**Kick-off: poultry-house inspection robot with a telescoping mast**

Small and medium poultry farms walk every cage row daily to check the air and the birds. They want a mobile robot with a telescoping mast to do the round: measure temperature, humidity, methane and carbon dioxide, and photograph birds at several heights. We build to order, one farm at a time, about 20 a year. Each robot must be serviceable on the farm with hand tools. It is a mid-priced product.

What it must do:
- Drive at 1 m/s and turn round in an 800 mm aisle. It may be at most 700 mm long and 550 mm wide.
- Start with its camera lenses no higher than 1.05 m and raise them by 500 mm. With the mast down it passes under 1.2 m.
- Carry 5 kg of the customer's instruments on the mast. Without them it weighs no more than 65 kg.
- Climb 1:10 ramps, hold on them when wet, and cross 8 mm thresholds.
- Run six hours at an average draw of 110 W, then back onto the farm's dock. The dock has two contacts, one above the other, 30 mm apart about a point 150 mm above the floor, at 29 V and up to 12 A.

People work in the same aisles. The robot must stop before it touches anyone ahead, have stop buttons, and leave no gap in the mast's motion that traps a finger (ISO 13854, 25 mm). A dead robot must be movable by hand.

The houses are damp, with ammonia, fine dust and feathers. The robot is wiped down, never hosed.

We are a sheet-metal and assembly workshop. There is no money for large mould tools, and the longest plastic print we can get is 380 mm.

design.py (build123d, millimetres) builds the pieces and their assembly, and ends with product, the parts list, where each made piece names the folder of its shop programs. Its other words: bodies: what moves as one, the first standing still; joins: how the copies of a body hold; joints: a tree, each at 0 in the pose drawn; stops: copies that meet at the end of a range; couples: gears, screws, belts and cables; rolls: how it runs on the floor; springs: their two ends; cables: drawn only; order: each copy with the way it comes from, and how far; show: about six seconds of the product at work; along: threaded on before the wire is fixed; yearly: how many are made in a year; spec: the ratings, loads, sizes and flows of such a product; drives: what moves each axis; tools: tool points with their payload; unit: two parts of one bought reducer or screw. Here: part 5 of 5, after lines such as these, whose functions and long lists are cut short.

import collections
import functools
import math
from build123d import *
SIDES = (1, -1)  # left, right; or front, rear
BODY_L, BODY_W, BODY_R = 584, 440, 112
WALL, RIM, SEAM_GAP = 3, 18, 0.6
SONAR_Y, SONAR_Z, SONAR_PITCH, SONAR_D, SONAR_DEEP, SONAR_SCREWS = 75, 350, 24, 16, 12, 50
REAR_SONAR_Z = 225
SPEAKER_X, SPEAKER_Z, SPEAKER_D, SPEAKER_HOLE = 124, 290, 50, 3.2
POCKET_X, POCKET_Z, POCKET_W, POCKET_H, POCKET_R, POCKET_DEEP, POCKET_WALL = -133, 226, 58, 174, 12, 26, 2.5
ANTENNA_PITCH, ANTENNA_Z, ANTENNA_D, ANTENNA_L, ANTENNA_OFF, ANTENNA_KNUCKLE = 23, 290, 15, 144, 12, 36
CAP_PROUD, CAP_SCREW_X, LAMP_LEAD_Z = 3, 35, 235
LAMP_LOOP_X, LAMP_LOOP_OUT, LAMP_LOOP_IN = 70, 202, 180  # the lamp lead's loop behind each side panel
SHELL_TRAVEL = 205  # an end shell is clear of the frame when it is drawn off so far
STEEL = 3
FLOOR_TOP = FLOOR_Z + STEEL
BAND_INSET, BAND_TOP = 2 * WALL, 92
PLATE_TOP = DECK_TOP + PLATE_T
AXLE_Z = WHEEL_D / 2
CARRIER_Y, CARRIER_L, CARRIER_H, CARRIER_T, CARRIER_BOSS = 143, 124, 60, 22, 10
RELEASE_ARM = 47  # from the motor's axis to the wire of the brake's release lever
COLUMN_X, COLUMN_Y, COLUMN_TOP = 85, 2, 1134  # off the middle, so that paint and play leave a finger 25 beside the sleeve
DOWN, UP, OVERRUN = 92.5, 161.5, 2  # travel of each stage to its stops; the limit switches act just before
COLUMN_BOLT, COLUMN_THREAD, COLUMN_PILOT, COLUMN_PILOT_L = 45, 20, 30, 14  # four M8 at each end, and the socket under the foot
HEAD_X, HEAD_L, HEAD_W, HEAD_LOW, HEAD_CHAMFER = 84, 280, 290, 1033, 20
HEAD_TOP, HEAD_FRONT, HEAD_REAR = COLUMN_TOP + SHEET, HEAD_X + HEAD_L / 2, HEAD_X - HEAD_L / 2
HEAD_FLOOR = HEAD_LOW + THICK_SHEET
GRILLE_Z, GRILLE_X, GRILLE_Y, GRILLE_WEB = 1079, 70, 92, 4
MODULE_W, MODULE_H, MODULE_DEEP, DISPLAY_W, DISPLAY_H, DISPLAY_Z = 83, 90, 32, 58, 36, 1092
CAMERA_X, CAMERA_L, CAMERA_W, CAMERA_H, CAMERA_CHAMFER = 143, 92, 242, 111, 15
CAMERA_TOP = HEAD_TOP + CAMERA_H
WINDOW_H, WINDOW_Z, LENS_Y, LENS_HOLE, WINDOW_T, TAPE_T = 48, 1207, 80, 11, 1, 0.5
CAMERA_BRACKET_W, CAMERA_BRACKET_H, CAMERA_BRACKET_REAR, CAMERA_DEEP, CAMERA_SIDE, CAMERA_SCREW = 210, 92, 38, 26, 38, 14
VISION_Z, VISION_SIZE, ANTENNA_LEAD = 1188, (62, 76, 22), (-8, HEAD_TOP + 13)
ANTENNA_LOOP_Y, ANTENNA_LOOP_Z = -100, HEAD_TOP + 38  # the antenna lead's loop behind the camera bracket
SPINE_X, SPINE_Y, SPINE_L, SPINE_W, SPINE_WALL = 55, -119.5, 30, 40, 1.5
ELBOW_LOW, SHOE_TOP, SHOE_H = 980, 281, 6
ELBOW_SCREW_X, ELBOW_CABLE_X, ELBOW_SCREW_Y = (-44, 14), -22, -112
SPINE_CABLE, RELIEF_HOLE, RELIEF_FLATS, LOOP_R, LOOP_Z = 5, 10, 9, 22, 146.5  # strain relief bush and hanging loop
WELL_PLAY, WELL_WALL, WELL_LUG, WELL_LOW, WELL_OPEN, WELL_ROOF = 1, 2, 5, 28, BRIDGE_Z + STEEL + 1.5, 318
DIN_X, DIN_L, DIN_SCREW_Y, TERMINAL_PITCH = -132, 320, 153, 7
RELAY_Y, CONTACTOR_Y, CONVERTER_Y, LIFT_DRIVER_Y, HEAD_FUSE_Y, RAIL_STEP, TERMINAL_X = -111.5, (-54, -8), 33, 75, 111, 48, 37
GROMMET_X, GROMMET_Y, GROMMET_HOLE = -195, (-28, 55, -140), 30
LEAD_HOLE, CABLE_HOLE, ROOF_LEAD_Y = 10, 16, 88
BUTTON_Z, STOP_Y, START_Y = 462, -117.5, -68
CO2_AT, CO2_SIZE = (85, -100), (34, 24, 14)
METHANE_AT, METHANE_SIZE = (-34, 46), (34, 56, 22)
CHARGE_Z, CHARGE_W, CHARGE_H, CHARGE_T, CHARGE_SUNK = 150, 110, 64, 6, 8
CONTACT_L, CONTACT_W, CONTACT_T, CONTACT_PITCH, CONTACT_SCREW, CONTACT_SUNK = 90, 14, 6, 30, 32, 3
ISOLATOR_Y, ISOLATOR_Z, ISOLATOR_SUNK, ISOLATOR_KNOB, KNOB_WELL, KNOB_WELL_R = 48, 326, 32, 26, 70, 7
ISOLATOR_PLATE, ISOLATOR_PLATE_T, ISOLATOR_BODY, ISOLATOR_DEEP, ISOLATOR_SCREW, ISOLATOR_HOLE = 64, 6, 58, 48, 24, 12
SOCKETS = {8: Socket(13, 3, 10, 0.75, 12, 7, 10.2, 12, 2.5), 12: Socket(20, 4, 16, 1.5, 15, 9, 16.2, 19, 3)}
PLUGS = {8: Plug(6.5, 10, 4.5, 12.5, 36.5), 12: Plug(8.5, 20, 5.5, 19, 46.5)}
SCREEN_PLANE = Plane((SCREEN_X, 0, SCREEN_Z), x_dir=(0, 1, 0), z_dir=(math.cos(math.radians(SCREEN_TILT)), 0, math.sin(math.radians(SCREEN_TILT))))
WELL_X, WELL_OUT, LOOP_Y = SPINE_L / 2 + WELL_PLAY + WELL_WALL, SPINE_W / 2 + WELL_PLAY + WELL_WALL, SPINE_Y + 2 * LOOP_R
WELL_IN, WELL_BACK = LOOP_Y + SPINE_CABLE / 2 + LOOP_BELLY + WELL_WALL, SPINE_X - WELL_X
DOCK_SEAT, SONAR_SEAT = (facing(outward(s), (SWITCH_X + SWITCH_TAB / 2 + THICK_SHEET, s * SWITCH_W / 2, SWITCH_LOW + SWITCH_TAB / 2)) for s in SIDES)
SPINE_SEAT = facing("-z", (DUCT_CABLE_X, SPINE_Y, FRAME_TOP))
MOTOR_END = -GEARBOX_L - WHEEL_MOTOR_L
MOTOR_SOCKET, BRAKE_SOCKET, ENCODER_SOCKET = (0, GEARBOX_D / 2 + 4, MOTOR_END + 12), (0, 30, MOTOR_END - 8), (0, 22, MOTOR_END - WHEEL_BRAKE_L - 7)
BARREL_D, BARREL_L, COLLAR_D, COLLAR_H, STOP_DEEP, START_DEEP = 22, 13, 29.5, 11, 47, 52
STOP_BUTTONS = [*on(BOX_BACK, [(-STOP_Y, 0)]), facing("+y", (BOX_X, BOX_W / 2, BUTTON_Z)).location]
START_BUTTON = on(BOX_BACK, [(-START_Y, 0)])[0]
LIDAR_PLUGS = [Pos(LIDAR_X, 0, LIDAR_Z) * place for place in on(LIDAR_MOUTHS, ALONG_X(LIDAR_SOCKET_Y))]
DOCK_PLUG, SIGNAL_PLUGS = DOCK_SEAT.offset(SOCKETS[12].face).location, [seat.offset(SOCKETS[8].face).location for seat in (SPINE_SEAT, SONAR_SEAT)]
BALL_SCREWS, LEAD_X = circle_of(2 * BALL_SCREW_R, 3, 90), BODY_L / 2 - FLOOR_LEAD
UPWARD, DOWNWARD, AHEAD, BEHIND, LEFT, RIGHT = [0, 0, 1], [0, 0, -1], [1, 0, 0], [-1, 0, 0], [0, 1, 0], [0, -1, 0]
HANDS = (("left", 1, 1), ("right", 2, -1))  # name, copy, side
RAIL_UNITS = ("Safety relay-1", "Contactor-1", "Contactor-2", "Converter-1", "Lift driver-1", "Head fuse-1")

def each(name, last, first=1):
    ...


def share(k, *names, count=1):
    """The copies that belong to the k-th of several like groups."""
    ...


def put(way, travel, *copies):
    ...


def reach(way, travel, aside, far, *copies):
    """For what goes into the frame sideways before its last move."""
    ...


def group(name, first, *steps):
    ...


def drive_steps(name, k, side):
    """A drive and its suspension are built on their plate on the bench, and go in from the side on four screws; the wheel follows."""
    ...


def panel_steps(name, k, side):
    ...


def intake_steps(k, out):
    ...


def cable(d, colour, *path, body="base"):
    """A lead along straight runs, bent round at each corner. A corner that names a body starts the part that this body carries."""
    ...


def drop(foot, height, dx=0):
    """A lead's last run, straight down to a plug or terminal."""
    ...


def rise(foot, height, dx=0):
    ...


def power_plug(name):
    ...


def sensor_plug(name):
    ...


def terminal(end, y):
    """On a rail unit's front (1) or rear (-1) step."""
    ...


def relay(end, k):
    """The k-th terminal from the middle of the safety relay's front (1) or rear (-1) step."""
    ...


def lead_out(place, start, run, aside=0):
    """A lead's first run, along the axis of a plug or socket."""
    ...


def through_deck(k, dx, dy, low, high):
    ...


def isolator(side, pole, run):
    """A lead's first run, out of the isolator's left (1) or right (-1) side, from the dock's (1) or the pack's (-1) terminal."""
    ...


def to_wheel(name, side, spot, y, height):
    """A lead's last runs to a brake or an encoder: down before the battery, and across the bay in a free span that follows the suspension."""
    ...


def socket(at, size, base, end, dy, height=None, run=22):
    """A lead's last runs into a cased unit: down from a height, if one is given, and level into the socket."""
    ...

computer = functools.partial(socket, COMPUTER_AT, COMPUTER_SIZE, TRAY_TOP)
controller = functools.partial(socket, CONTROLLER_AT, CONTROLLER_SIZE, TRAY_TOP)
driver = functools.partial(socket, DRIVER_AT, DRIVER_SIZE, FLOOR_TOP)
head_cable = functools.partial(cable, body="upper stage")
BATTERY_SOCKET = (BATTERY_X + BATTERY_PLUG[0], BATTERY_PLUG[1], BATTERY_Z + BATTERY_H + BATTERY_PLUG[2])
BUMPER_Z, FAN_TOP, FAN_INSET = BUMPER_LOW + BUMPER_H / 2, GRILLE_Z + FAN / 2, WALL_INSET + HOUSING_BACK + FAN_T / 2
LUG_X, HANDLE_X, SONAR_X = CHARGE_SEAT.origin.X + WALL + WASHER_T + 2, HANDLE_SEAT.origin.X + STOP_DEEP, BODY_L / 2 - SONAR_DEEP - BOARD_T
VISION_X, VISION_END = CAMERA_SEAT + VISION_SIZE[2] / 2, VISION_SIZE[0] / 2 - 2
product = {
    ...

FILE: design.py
    # Wheels: 0.32 N m x 20 x 0.9 = 5.7 N m, and 150 rpm is 1.18 m/s. The brakes give 2 x 0.25 N m x 20 / 0.075 m = 133 N, where 1:10 asks 61 and 1:6 asks 100.
    # Each tyre presses on the floor with 154 N, so the brakes need a friction of 0.43; on a wet floor (0.3) the tyres still pass 92 N.
    # Lift: the head moves twice as far as the middle stage, so the column's 500 N and 21 mm/s are 1000 N and 10.5 mm/s at that stage.
    "drives": [
        *[{"joint": f"{name} wheel", "by": share(k, "Wheel motor stator", "Wheel motor rotor"), "rated": 5.5, "peak": 9, "speed": 900, "brake": True} for name, k, _ in HANDS],
        {"joint": "lift", "by": ["Lower tube-1", "Middle tube-1"], "rated": 1000, "peak": 1500, "speed": 10.5, "brake": True},
    ],
    # The robot drives only with its mast down. The castors then hold 60 N m against pitching forward, where the brakes ask 51; the driver's ramps of 0.5 m/s2 ask 35 on 1:10.
    "tools": [{"on": "Head cover-1", "at": [COLUMN_X - COLUMN_BOLT, COLUMN_Y, HEAD_TOP], "payload_kg": 5}],
    # Supply rails, all:
    #   25.6 V battery, 30 A: pack > isolator > power board (XT60 plug, 30 A fuse, shunt).
    #   29 V dock, 12 A: contacts > the isolator's other poles > power board (15 A fuse, ideal diode); switched off, the robot is dead on its dock too.
    #   25.6 V drives, 20 A: power board > both contactors in series > the motor driver's bridges > one cable to each motor (phases 8 A peak, Hall sensors).
    #   25.6 V lift, 7.5 A: power board > both contactors > the lift driver's bridge and brake output > one cable to the column (motor 5 A peak, brake, encoder, limit switches).
    #   25.6 V logic, 7.5 A, ahead of the contactors: power board > the motor driver's logic, and converter's input > the lift driver's logic, and safety relay.
    #     The relay feeds the lidar (4 W, which is 0.16 A on its 2 A plug), both wheel encoders, both contactor coils and both wheel brakes (0.3 A), each by a cable of its own.
    #   12 V, 8 A: converter > navigation computer (screen, speaker, antennas) > base controller (four sonars, ring lamps, battery sense, CAN).
    # On a trip the safety relay drops both contactors and the driver's enable, and opens both poles of each wheel brake's coil, so no back voltage of a motor keeps a brake open.
    # The column's screws lock themselves. Encoders and both drivers' logic stay alive; the relay repeats the counts to the motor driver, and reports over CAN. It needs neither computer:
    #   The stop buttons and the brake handle's switch act at once, and the start button resets them.
    #   The lidar's OSSD pair acts at once, and resets itself at standstill. From 1.18 m/s the loaded stop, with 0.14 m of delay and no rolling drag, takes
    #   0.46 m on the level (0.61 wet), 0.76 m down 1:10 (1.54 wet) and 1.53 m down a dry 1:6. The field reaches 1.65 m before the bumper, 1.73 from the lidar's axis.
    #   The wheel encoders switch that field, to 0.45 m before the bumper under 0.5 m/s, where the longest of these stops is 0.34 m.
    #   They also hold the speed: 1.1 m/s ahead, and 0.1 m/s backwards, where the bumper acts in 50 ms and the stop takes 7 of its 21 mm (19 down a wet 1:10). The rear sonars guide the docking.
    #   A pressed bumper edge stops the robot, and then lets it creep away from that edge only.
    "cables": [
        cable(5.5, "red", (BATTERY_SOCKET[0], BATTERY_SOCKET[1] + 7, BATTERY_SOCKET[2]), *isolator(-1, -1, 26)[::-1]),
        cable(5.5, "red", *isolator(1, -1, 73), *drop(power_plug("battery"), ISOLATOR_Z + ISOLATOR_BODY / 4, 3.6)),
        cable(5.5, "black", *rise((BATTERY_SOCKET[0], BATTERY_SOCKET[1] - 7, BATTERY_SOCKET[2]), 280), *drop(power_plug("battery"), 280, -3.6)),
        cable(3.5, "red", *lead_out(DOCK_SEAT.location, -SOCKETS[12].tail, -6, 2), *isolator(1, 1, 7)[::-1]),
        cable(3.5, "red", *isolator(-1, 1, 13), (-205, 10, ISOLATOR_Z - ISOLATOR_BODY / 4), (-165, 20, 326), *drop(power_plug("charge"), 326, 2.5)),
        cable(3.5, "black", *lead_out(DOCK_SEAT.location, -SOCKETS[12].tail, -12, -2), (-205, 88, 292), (-150, 120, 322), *drop(power_plug("charge"), 322, -2.5)),
        # The rear shell carries only the dock's two wires, the sonar lead and four coax. Each hangs in a loop beside the battery,
        # with 80 or more to spare when the shell is drawn right off, and its plug is then in the open.
        *[cable(3.5, colour, *lead_out(DOCK_PLUG, PLUGS[12].length, 16, -2 * s), (3 * s - 192, 178, 215), (3 * s - 192, 178, 108 - 3 * s), (-2 * s - 274, 126, 108 - 3 * s),
                (-2 * s - 274, 70 + 4 * s, 108 - 3 * s), *[(LUG_X, y, CHARGE_Z + s * CONTACT_PITCH / 2) for y in (70 + 4 * s, CONTACT_SCREW + 4)]) for s, colour in zip(SIDES, ("red", "black"))],
        cable(3.5, "grey", *lead_out(SIGNAL_PLUGS[1], PLUGS[8].length, 22), (-205, -174, 225), (-205, -174, 125), (11 - SONAR_X, -130, 125),
              (11 - SONAR_X, -SONAR_Y - 6, 150), (11 - SONAR_X, -SONAR_Y - 6, REAR_SONAR_Z), (-SONAR_X, -SONAR_Y - 6, REAR_SONAR_Z)),
        *[cable(2.5, "black", *[(POCKET_X + e * ANTENNA_PITCH / 2, s * y, z) for y, z in (
            (BODY_W / 2 - POCKET_DEEP - 4, ANTENNA_Z), (174, ANTENNA_Z), (174, 170), (150, 170), (150, ANTENNA_Z), (100, ANTENNA_Z))],
                *computer(-1, 16 * s - 8 + 8 * e * s, ANTENNA_Z)) for s in SIDES for e in SIDES],
        cable(6, "black", *rise(power_plug("drives"), 305), *through_deck(0, -7, 3, 305, 450), *drop(terminal(-1, CONTACTOR_Y[0] - 10.5), 450)),
        cable(4.5, "black", *rise(power_plug("lift"), 311), *through_deck(0, 7, -1, 311, 456), *drop(terminal(-1, CONTACTOR_Y[0] + 3.5), 456)),
        cable(6.5, "black", *rise(terminal(1, CONTACTOR_Y[0] - 3.5), 452), *drop(terminal(1, CONTACTOR_Y[1] + 3.5), 452)),
        cable(6, "black", *rise(terminal(-1, CONTACTOR_Y[1] + 17.5), 450), *through_deck(0, 5, 6, 333, 450)[::-1], *driver(-1, -48, 333, 19)),
        cable(4.5, "black", *rise(terminal(1, CONTACTOR_Y[1] + 17.5), 452), *drop(terminal(1, LIFT_DRIVER_Y - 10.5), 452)),
        cable(4.5, "black", *rise(power_plug("logic"), 317, -2.5), *through_deck(1, -6, 5, 317, 450), *drop(terminal(-1, CONVERTER_Y - 3.5), 450)),
        cable(4.5, "black", *rise(power_plug("logic"), 285, 2.5), *driver(-1, 16, 285, 19)),
        cable(4, "black", *rise(terminal(1, CONVERTER_Y - 10.5), 443), *drop(terminal(1, LIFT_DRIVER_Y - 17.5), 443)),
        cable(4, "black", *rise(terminal(-1, CONVERTER_Y - 10.5), 464, 5), *drop(relay(-1, 4), 464, 5)),
        *[cable(3, "blue", *rise(relay(1, k), z, 5), *drop(terminal(1, y + 10.5), z, 5)) for y, k, z in zip(CONTACTOR_Y, (4, 3), (438, 445))],
        # Each wheel's brake coil (brown) and encoder (green) hang on the safety relay alone.
        *[cable(4, "brown", *rise(relay(1, k), z), (DIN_X + TERMINAL_X, -164, z), (-172, -164, z), *through_deck(2, *spot, low, z)[::-1], *to_wheel(name, s, BRAKE_SOCKET, -152, low))
          for (name, _, s), k, z, spot, low in zip(HANDS, (-3, -4), (452, 445), ((-7, -2), (-1, -7)), (306, 313))],
        *[cable(4, "green", *rise(relay(-1, k), 442), *through_deck(2, *spot, low, 442)[::-1], *to_wheel(name, s, ENCODER_SOCKET, -137, low))
          for (name, _, s), k, spot, low in zip(HANDS, (-3, -4), ((0, 3), (0, -2)), (320, 327))],
        # The buttons' leads lie in loops, so that the rear box lifts off with them.
        cable(4, "yellow", *lead_out(STOP_BUTTONS[0], -STOP_DEEP, -14), (-179, STOP_Y, 508), (-179, -40, 508), (-172, -40, 480), *drop(relay(-1, 0), 480)),
        cable(4, "yellow", *lead_out(STOP_BUTTONS[1], -STOP_DEEP, -30), (-122, 97, BUTTON_Z), (-122, 160, BUTTON_Z), (DIN_X + TERMINAL_X, 160, BUTTON_Z), *drop(relay(1, -1), BUTTON_Z)),
        cable(3, "grey", *lead_out(START_BUTTON, -START_DEEP, -10), (-178, 15, BUTTON_Z), (-165, 15, 494), *drop(relay(-1, 1), 494, 4)),
        cable(3, "yellow", (BODY_L / 2 - STEEL, 0, BUMPER_Z), (LEAD_X, 0, BUMPER_Z), (LEAD_X, 0, 111), (200, 0, 111), (150, -36, 111), (150, -36, 326),
              *through_deck(0, 5, -7, 326, 437), (-182, -80, 437), *drop(relay(-1, 2), 437, -3)),
        cable(3, "yellow", (STEEL - BODY_L / 2, 0, BUMPER_Z), (-LEAD_X, 0, BUMPER_Z), (-LEAD_X, 0, 86), (-LEAD_X, -128, 86), (-190, -135, 86), (-184, -162, 86), (-184, -158, 338),
              *through_deck(2, 4, 8, 338, 436), *drop(relay(-1, -2), 436)),  # it lies low, under the battery's way out
        cable(4, "yellow", *lead_out(LIDAR_PLUGS[0], PLUGS[12].length, 22), (134, -22, 320), (-170, 4, 320), *through_deck(0, 0, 2, 320, 441), *drop(relay(-1, 3), 441)),
        cable(4, "yellow", *driver(-1, 48, 340, 19)[::-1], *through_deck(0, -2, 8, 340, 475), (-85, -60, 475), *drop(relay(1, 2), 475, 5)),  # enable, and the repeated counts
        cable(3, "yellow", (HANDLE_X, -ISOLATOR_Y, ISOLATOR_Z + 13), (GROMMET_X - 5, -ISOLATOR_Y, ISOLATOR_Z + 13), *through_deck(2, -5, 7, ISOLATOR_Z + 13, 437), *drop(relay(-1, -1), 437)),
        *[cable(7, "orange", *driver(-1, s * 32, 175, 23)[::-1], (33, s * (CARRIER_Y + MOTOR_SOCKET[2]), 175, f"{name} carrier"),
                *[(x, s * (CARRIER_Y + MOTOR_SOCKET[2]), AXLE_Z + MOTOR_SOCKET[1]) for x in (33, 10)]) for name, _, s in HANDS],
        *[cable(4, "black", (HANDLE_X, s * 7 - ISOLATOR_Y, ISOLATOR_Z - 8), (-150, s * 7 - ISOLATOR_Y, ISOLATOR_Z - 8), (-94, s * 62, 272), (-94, s * 62, 165),
                (-50, s * 90, 150), (0, s * 90, AXLE_Z + RELEASE_ARM, f"{name} carrier"), (0, s * (CARRIER_Y + MOTOR_END), AXLE_Z + RELEASE_ARM)) for name, _, s in HANDS],  # Bowden cables
        cable(6, "orange", *rise(terminal(-1, LIFT_DRIVER_Y + 17.5), 450), *through_deck(1, 1, 8, 333, 450)[::-1], *drop((COLUMN_X, COLUMN_Y, PLATE_TOP - COLUMN_PILOT_L + 2), 333)),
        cable(3.5, "red", *rise(terminal(-1, CONVERTER_Y + 10.5), 446), *through_deck(1, 6, 1, 297, 446)[::-1], *computer(-1, 32, 297)),
        cable(3.5, "violet", *rise(terminal(-1, LIFT_DRIVER_Y - 17.5), 442), *through_deck(1, 1, -7, 286, 442)[::-1], (-125, -100, 286), *controller(-1, -24, 286)),
        cable(3.5, "violet", *rise(terminal(1, LIFT_DRIVER_Y - 3.5), 480, 5), *drop(relay(1, 0), 480, 5)),
        cable(3.5, "violet", *rise(terminal(-1, LIFT_DRIVER_Y - 10.5), 456, 4), *drop(terminal(-1, HEAD_FUSE_Y - 7), 456, 4)),
        cable(3.5, "red", *rise(terminal(-1, CONVERTER_Y + 3.5), 461, 4), *drop(terminal(-1, HEAD_FUSE_Y + 7), 461, 4)),
        cable(3.5, "violet", *controller(1, 8, 280)[::-1], (17, -50, 280), (110, 0, 280), (110, 0, 150), *driver(-1, 0, 150, 19)),
        cable(3.5, "grey", *computer(1, -32, 272, 30)[::-1], (26, -54, 272), *controller(1, -8, 272, 31)),
        cable(3, "grey", *rise(power_plug("sense"), 275), (-72, 66, 275), *controller(-1, 24, 275, 15)),
        cable(4.5, "blue", *lead_out(LIDAR_PLUGS[1], PLUGS[12].length, 22), *computer(1, 16, run=60)),
        # The leads of screen, speaker and front sonars hang in loops too, for the front shell's travel.
        cable(3.5, "grey", *(tuple(SCREEN_PLANE.offset(-deep).origin) for deep in (WALL + 6, 42)), (170, 80, 242), (170, 80, 125), (170, 45, 125), (170, 45, 240), *computer(1, 0, run=80)),
        cable(2, "black", *[(SPEAKER_X, y, z) for y, z in ((WALL + 16 - BODY_W / 2, SPEAKER_Z), (-150, SPEAKER_Z), (-150, 190), (-125, 190), (-125, SPEAKER_Z))], *computer(1, -16, SPEAKER_Z, 60)),
        *[cable(3, "grey", *[(end * x, y, z) for x, y in ((SONAR_X, SONAR_Y), (SONAR_X - 11, SONAR_Y), (SONAR_X - 11, 6 - SONAR_Y), (SONAR_X, 6 - SONAR_Y))])
          for end, z in zip(SIDES, (SONAR_Z, REAR_SONAR_Z))],
        cable(3, "grey", (SONAR_X, -SONAR_Y - 6, SONAR_Z), (172, -SONAR_Y - 6, SONAR_Z), (172, -90, 160),
              *[(x, WELL_IN + 4, z) for x, z in ((172, 160), (172, 298), (8, 298))], *controller(1, 24, 298, 13)),
        cable(3, "grey", *lead_out(SONAR_SEAT.location, -SOCKETS[8].tail, -15), *controller(-1, 8, SONAR_SEAT.origin.Z, 22)),
        # Each ring lamp's lead lies in a loop over the tray, so that its side panel comes off far enough for a hand to reach in.
        *[cable(2, "black", (0, s * (BODY_W / 2 + 2.5), LAMP_LEAD_Z + 13),
                *[(s * x, s * y, LAMP_LEAD_Z - 1) for x, y in ((0, BODY_W / 2 + 2.5), (0, LAMP_LOOP_OUT), (LAMP_LOOP_X, LAMP_LOOP_OUT), (LAMP_LOOP_X, LAMP_LOOP_IN))],
                (way[0][0], s * LAMP_LOOP_IN, way[0][2]), *way) for s, way in zip(SIDES, (controller(-1, -8, 257, 8), controller(1, -24)))],
        cable(4, "black", *rise(terminal(1, HEAD_FUSE_Y), 450), (-76, 60, 450), (-76, -20, 450), (-76, -60, 400), (-83, -95, 400), (-83, SPINE_Y, 400),
              *lead_out(SPINE_SEAT.location, -SOCKETS[8].tail, -15)[::-1]),
        # The head's cable is a drag-chain type for 4 diameters' radius. It is gripped at the well's cover and at the shoe, and its loop between them moves half as far as the head.
        # It is built into the head on the bench. Its plug drops down the sleeve before the spine, is drawn out of the hatch, and goes into the deck's socket.
        cable(SPINE_CABLE, "black", *lead_out(SIGNAL_PLUGS[0], PLUGS[8].length, 24), (21, -98, 310), (21, -98, 350), (SPINE_X, LOOP_Y, 350), (SPINE_X, LOOP_Y, WELL_ROOF + 7),
              (SPINE_X, LOOP_Y, LOOP_Z - LOOP_R, "middle stage"), (SPINE_X, SPINE_Y, LOOP_Z - LOOP_R), (SPINE_X, SPINE_Y, SHOE_TOP - 15, "upper stage"), (SPINE_X, SPINE_Y, 1009),
              (ELBOW_CABLE_X, SPINE_Y, 1009), (ELBOW_CABLE_X, SPINE_Y, 1027), (ELBOW_CABLE_X, SPINE_Y, 1075), (ELBOW_CABLE_X, 60, 1075), *drop(sensor_plug("spine"), 1075)),
        head_cable(2, "black", *rise((HEAD_FRONT - FAN_INSET, GRILLE_Y, FAN_TOP), 1118), *drop(sensor_plug("fan 3"), 1118)),
        head_cable(2, "black", *rise((HEAD_FRONT - FAN_INSET, -GRILLE_Y, FAN_TOP), 1122), (178, -80, 1122), (178, 95, 1122), *drop(sensor_plug("fan 2"), 1122)),
        head_cable(2, "black", *rise((HEAD_X + GRILLE_X, HEAD_W / 2 - FAN_INSET, FAN_TOP), 1114), *drop(sensor_plug("fan 4"), 1114)),
        head_cable(2, "black", *rise((HEAD_X + GRILLE_X, FAN_INSET - HEAD_W / 2, FAN_TOP), 1118), (-5, -GRILLE_Y, 1118), (-5, GRILLE_Y, 1118), *drop(sensor_plug("fan 1"), 1118)),
        head_cable(3, "grey", *socket(CO2_AT, CO2_SIZE, HEAD_FLOOR, 1, 0, 1080, 14)[::-1], (172, -88, 1080), (172, 88, 1080), *drop(sensor_plug("carbon dioxide"), 1080)),
        head_cable(3, "grey", *socket(METHANE_AT, METHANE_SIZE, HEAD_FLOOR, 1, 0, 1062, 14)[::-1], *drop(sensor_plug("methane"), 1062)),
        head_cable(3, "grey", (HEAD_FRONT - MODULE_DEEP, 20, 1070), (177, 20, 1070), (177, 88, 1070), *drop(sensor_plug("climate"), 1070)),

        head_cable(4, "black", *rise(sensor_plug("vision"), 1105), (CAMERA_X, ROOF_LEAD_Y, 1105), (CAMERA_X, ROOF_LEAD_Y, 1236), *drop((VISION_X, 24, VISION_Z + VISION_END), 1236)),
        *[head_cable(3, "black", (VISION_X - 4, s * LENS_Y, WINDOW_Z - CAMERA_SIDE / 2), (VISION_X - 4, s * LENS_Y, 1144), *drop((VISION_X, s * 24, VISION_Z - VISION_END), 1144)) for s in SIDES],
        # The dome antenna's lead lies in a loop, so that the camera box lifts right off before the lead is unplugged.
        head_cable(2, "black", *[(CAMERA_X, y, z) for y, z in ((0, CAMERA_TOP - 11), (0, ANTENNA_LOOP_Z), (ANTENNA_LOOP_Y, ANTENNA_LOOP_Z), (ANTENNA_LOOP_Y, ANTENNA_LEAD[1]), ANTENNA_LEAD)],
                   *drop((VISION_X, ANTENNA_LEAD[0], VISION_Z - VISION_END), ANTENNA_LEAD[1])),
    ],
    "order": [
        {"put": ["Floor-1"]}, put(AHEAD, 220, "Band-1"), put(BEHIND, 220, "Band-2"), put(UPWARD, 20, *each("Upright", 4), "Battery tray-1"),
        *[step for name, k, s in HANDS for step in (
            group(f"{name} arch", f"Wheel arch-{k}", put([0, -s, 0], 6, *share(k, "Arch nut", count=6)[:4]), put(DOWNWARD, 6, *share(k, "Arch nut", count=6)[4:])),
            put([0, s, 0], 60, f"@{name} arch"))],
        put(UPWARD, 35, *each("Top rail", 2)), put(UPWARD, 35, "Column seat-1"), put(LEFT, 30, *each("Lifting lug", 2)), put(RIGHT, 30, *each("Lifting lug", 4, 3)),
        reach(DOWNWARD, 6, AHEAD, 120, *each("Deck nut", 2)), reach(DOWNWARD, 6, BEHIND, 120, *each("Deck nut", 4, 3)), put(DOWNWARD, 6, *each("Strap nut", 2)),
        put(LEFT, 10, *each("Shell stud", 3)), put(RIGHT, 10, *each("Shell stud", 6, 4)),
        *[put(DOWNWARD, 20, *share(k, "Castor stem", "Castor fork", "Castor wheels")) for k in range(1, 5)], put(UPWARD, 16, *each("Castor nut", 4), *each("Floor grommet", 2)),
        *[step for hand in HANDS for step in drive_steps(*hand)],
        put(UPWARD, 350, "Cable well-1"),
        group("deck", "Deck-1", put(DOWNWARD, 10, "Switch panel-1"), put(DOWNWARD, 3, *each("Large clinch nut", 4)), put(UPWARD, 6, *each("Deck grommet", 3), "Deck seal-1", "Box seal-1"),
              put(DOWNWARD, 14, "Signal socket-1"), put(UPWARD, 12, "Signal socket nut-1"), put(RIGHT, 14, "Signal socket-2"), put(LEFT, 12, "Signal socket nut-2"),
              put(LEFT, 17, "Dock socket-1"), put(RIGHT, 15, "Dock socket nut-1"), put(BEHIND, 15, *each("Switch gasket", 2)),
              put(BEHIND, 15, "Isolator-1"), put(AHEAD, 10, "Isolator body-1"), put(BEHIND, 14, *each("Isolator screw", 4)),
              put(BEHIND, 20, "Brake handle-1"), put(AHEAD, 15, "Panel nut-4"), put(AHEAD, 10, "Brake handle body-1"),
              put(UPWARD, 12, "Column plate-1"), put(UPWARD, 10, "Deck duct-1"), put(DOWNWARD, 21, *each("Duct screw", 4))),
        # With the deck on and the frame still open, the Bowden cables are hooked to the brakes' levers, and the wheels' leads are plugged in.
        put(UPWARD, 95, "@deck"), put(UPWARD, 12, *each("Deck screw", 4)),
        put(UPWARD, 20, "Lower tube-1", "Middle tube-1", "Upper tube-1"), put(DOWNWARD, 380, *each("Column screw", 4)), put(DOWNWARD, 8, *each("Floor plug", 2)),
        put(UPWARD, 10, "Top plate-1"), put(UPWARD, 27, *each("Top plate screw", 4)),
        reach(UPWARD, 25, AHEAD, 200, "Motor driver-1"), put(DOWNWARD, 12, *each("Driver screw", 2)),

        group("spine", "Spine tube-1", put(UPWARD, 22, "Spine elbow-1"), put(DOWNWARD, 22, "Spine shoe-1"), put(DOWNWARD, 10, "Strain relief-2")),
        *[step for k, out in enumerate((AHEAD, AHEAD, LEFT, RIGHT), 1) for step in intake_steps(k, out)],
        group("head floor", "Head tray-1", put(UPWARD, 10, *each("Head hanger", 2)),
              put(DOWNWARD, 12, *each("Board post", 4), *each("Sensor stud", 6)), put(UPWARD, 10, *each("Small clinch nut", 14, 11)),
              *(put(UPWARD, 20, f"@fan {k}") for k in range(1, 5)), put(DOWNWARD, 12, *each("Housing screw", 8)),
              put(UPWARD, 10, "Sensor board-1", "Carbon dioxide sensor-1", "Methane sensor-1"), put(UPWARD, 8, *each("Board screw", 4), *each("Sensor nut", 2), *each("Sensor nut", 6, 5)),
              put(DOWNWARD, 10, "@spine"), put(UPWARD, 15, *each("Elbow screw", 2)), put(UPWARD, 10, "Strain relief-1")),
        put(UPWARD, 425, "@head floor"), put(AHEAD, 14, *each("Hanger screw", 2)), put(BEHIND, 14, *each("Hanger screw", 4, 3)),
        group("hatch", "Well cover-1", put(UPWARD, 10, "Strain relief-3")), reach(BEHIND, 32, RIGHT, 170, "@hatch"), put(RIGHT, 12, *each("Well cover screw", 2)), put(DOWNWARD, 10, "Signal plug-1"),
        put(UPWARD, 82, "Climate module-1", "Climate display-1"), put(UPWARD, 8, *each("Sensor nut", 4, 3)), put(UPWARD, 105, "Head cover-1"),
        *[put(DOWNWARD, 80, f"@filter {k}") for k in range(1, 5)], put(DOWNWARD, 12, *each("Thumb screw", 4)),
        group("cameras", "Camera bracket-1", put(AHEAD, 3, *each("Large clinch nut", 8, 7)), put(BEHIND, 3, *each("Small clinch nut", 10, 9)), put(AHEAD, 6, "Bracket grommet-1"),
              put(AHEAD, 10, *each("Camera", 2), "Vision computer-1"), put(BEHIND, 8, *each("Camera screw", 4)), put(AHEAD, 8, *each("Vision screw", 2))),
        put(UPWARD, 10, "@cameras"), put(UPWARD, 14, *each("Cover screw", 4), *each("Instrument screw", 4), "Roof grommet-1"),
        group("camera box", "Camera box-1", put(AHEAD, 5, "Window tape-1"), put(AHEAD, 5, "Camera window-1"), put(AHEAD, 5, *each("Lens glass", 2)),
              put(UPWARD, 13, "Dome antenna-1"), put(DOWNWARD, 12, "Dome antenna nut-1"), put(UPWARD, 48, "Ball-1"), put(DOWNWARD, 12, *each("Radome screw", 3))),
        group("hood", "Camera hood-1", put(AHEAD, 8, "Vent filter-1")), put(UPWARD, 96, "@camera box"), put(BEHIND, 10, "@hood"), put(BEHIND, 32, *each("Hood screw", 2)),

        group("electronics", "Electronics tray-1", put(DOWNWARD, 12, *each("Small clinch nut", 4), *each("Board post", 8, 5)),
              put(UPWARD, 10, "Navigation computer-1", "Base controller-1", "Power board-1"), put(UPWARD, 8, *each("Unit screw", 4), *each("Board screw", 8, 5))),
        reach(UPWARD, 3, LEFT, 430, "@electronics"), put(UPWARD, 12, *each("Tray screw", 4)),
        group("lidar", "Lidar bracket-1", put(AHEAD, 80, "Lidar base-1", "Lidar window-1"), put(DOWNWARD, 10, *each("Lidar screw", 4)), put(AHEAD, 65, "Lidar seal-1")),
        put(UPWARD, 20, "@lidar"), reach(UPWARD, 30, AHEAD, 60, *each("Lidar screw", 6, 5)), put(BEHIND, 12, "Lidar supply plug-1", "Lidar network plug-1"),
        group("switchgear", "Mounting rail-1", *(put(LEFT, DIN_L, copy) for copy in RAIL_UNITS)),
        group("box tray", "Box tray-1", put(DOWNWARD, 3, *each("Large clinch nut", 6, 5)), put(RIGHT, 3, *each("Small clinch nut", 6, 5)), put(LEFT, 3, *each("Small clinch nut", 8, 7))),
        put(UPWARD, 10, "@box tray"), put(UPWARD, 25, "@switchgear"), put(UPWARD, 30, *each("Box tray screw", 6)),
        group("rear box", "Rear box-1", put(BEHIND, 15, *share(1, "Stop button", "Stop button head")), put(LEFT, 15, *share(2, "Stop button", "Stop button head")),
              put(BEHIND, 15, "Start button-1"), put(AHEAD, 15, "Panel nut-1", "Panel nut-3"), put(RIGHT, 15, "Panel nut-2"),
              put(AHEAD, 10, "Stop button contacts-1", "Start button contacts-1"), put(RIGHT, 10, "Stop button contacts-2"), put(BEHIND, 10, "Notch seal-1")),
        put(UPWARD, 125, "@rear box"), put(LEFT, 8, *each("Rear box screw", 2)), put(RIGHT, 8, *each("Rear box screw", 4, 3)),
        # The pack goes in last, from behind, over the band and under the switch panel; it comes out the same way.
        group("strap", "Battery strap-1", put(DOWNWARD, 180, "Battery pad-1")),
        *[reach(UPWARD, BAND_TOP - FLOOR_TOP + 2, BEHIND, 220, what) for what in ("Battery-1", "@strap")], reach(UPWARD, 30, BEHIND, 170, *each("Strap screw", 2)),

        *[step for _, k, s in HANDS for step in (put([0, s, 0], 10, f"Skirt-{k}"), put([0, s, 0], 8, *share(k, "Skirt screw", count=2)))],
        *[step for k, out, near, far in ((1, AHEAD, LEFT, RIGHT), (2, BEHIND, RIGHT, LEFT)) for step in (
            put(out, 170, f"Bumper rail-{k}"), put(out, 8, *each("Bumper screw", 4 * k - 2, 4 * k - 3)), put(near, 8, f"Bumper screw-{4 * k - 1}"), put(far, 8, f"Bumper screw-{4 * k}"),
            put(out, 180, f"Bumper edge-{k}"))],
        group("chin", "Chin shell-1", put(LEFT, 10, "Chin corner-1")),
        group("front", "Front shell-1", *(put(list(-SCREEN_PLANE.z_dir), 10, copy) for copy in ("Screen tape-1", "Front screen-1")),
              put(BEHIND, 15, *each("Sonar", 2)), put(BEHIND, 12, *each("Sonar screw", 4)),
              put(LEFT, 6, "Speaker-1"), put(LEFT, 10, "Front corner-1")),
        *[group(f"{name} antennas", f"Antenna pocket-{k}", put([0, s, 0], 30, *share(k, "Antenna", count=2)), put([0, -s, 0], 8, *share(k, "Antenna nut", count=2))) for name, k, s in HANDS],
        group("rear", "Left rear shell-1", put(RIGHT, 10, "Right rear shell-1"), put(RIGHT, 26, "@left antennas"), put(LEFT, 26, "@right antennas"),
              put(BEHIND, 10, "Charge block-1"), put(BEHIND, 6, *each("Charge contact", 2)), put(AHEAD, 10, *each("Contact sleeve", 4)), put(AHEAD, 5, *each("Large washer", 4)),
              put(AHEAD, 16, *each("Contact screw", 4)), put(AHEAD, 15, *each("Sonar", 4, 3)), put(AHEAD, 12, *each("Sonar screw", 8, 5))),
        put(AHEAD, SHELL_TRAVEL, "@chin"), put(AHEAD, SHELL_TRAVEL, "@front"), put(LEFT, 12, "Dock plug-1"), put(RIGHT, 10, "Signal plug-2"), put(BEHIND, SHELL_TRAVEL, "@rear"),
        put(LEFT, 12, *each("Side screw", 5)), put(RIGHT, 12, *each("Side screw", 12, 8)), put(AHEAD, 12, *each("End screw", 2)), put(BEHIND, 12, *each("End screw", 4, 3)),
        *[step for hand in HANDS for step in panel_steps(*hand)],
    ],
    "show": [
        {"move": {"lift": OVERRUN - DOWN}, "seconds": 1.2},
        {"move": {"roll": 400}, "seconds": 1.5},
        {"light": True, "seconds": 0.4},
        {"move": {"lift": UP - OVERRUN}, "seconds": 2},
        {"move": {"roll": 0, "lift": 0}, "seconds": 1.5},
    ],
    "spec": {"grams": 50000, "volts": 25.6, "watts": 110, "run_hours": 6},
}
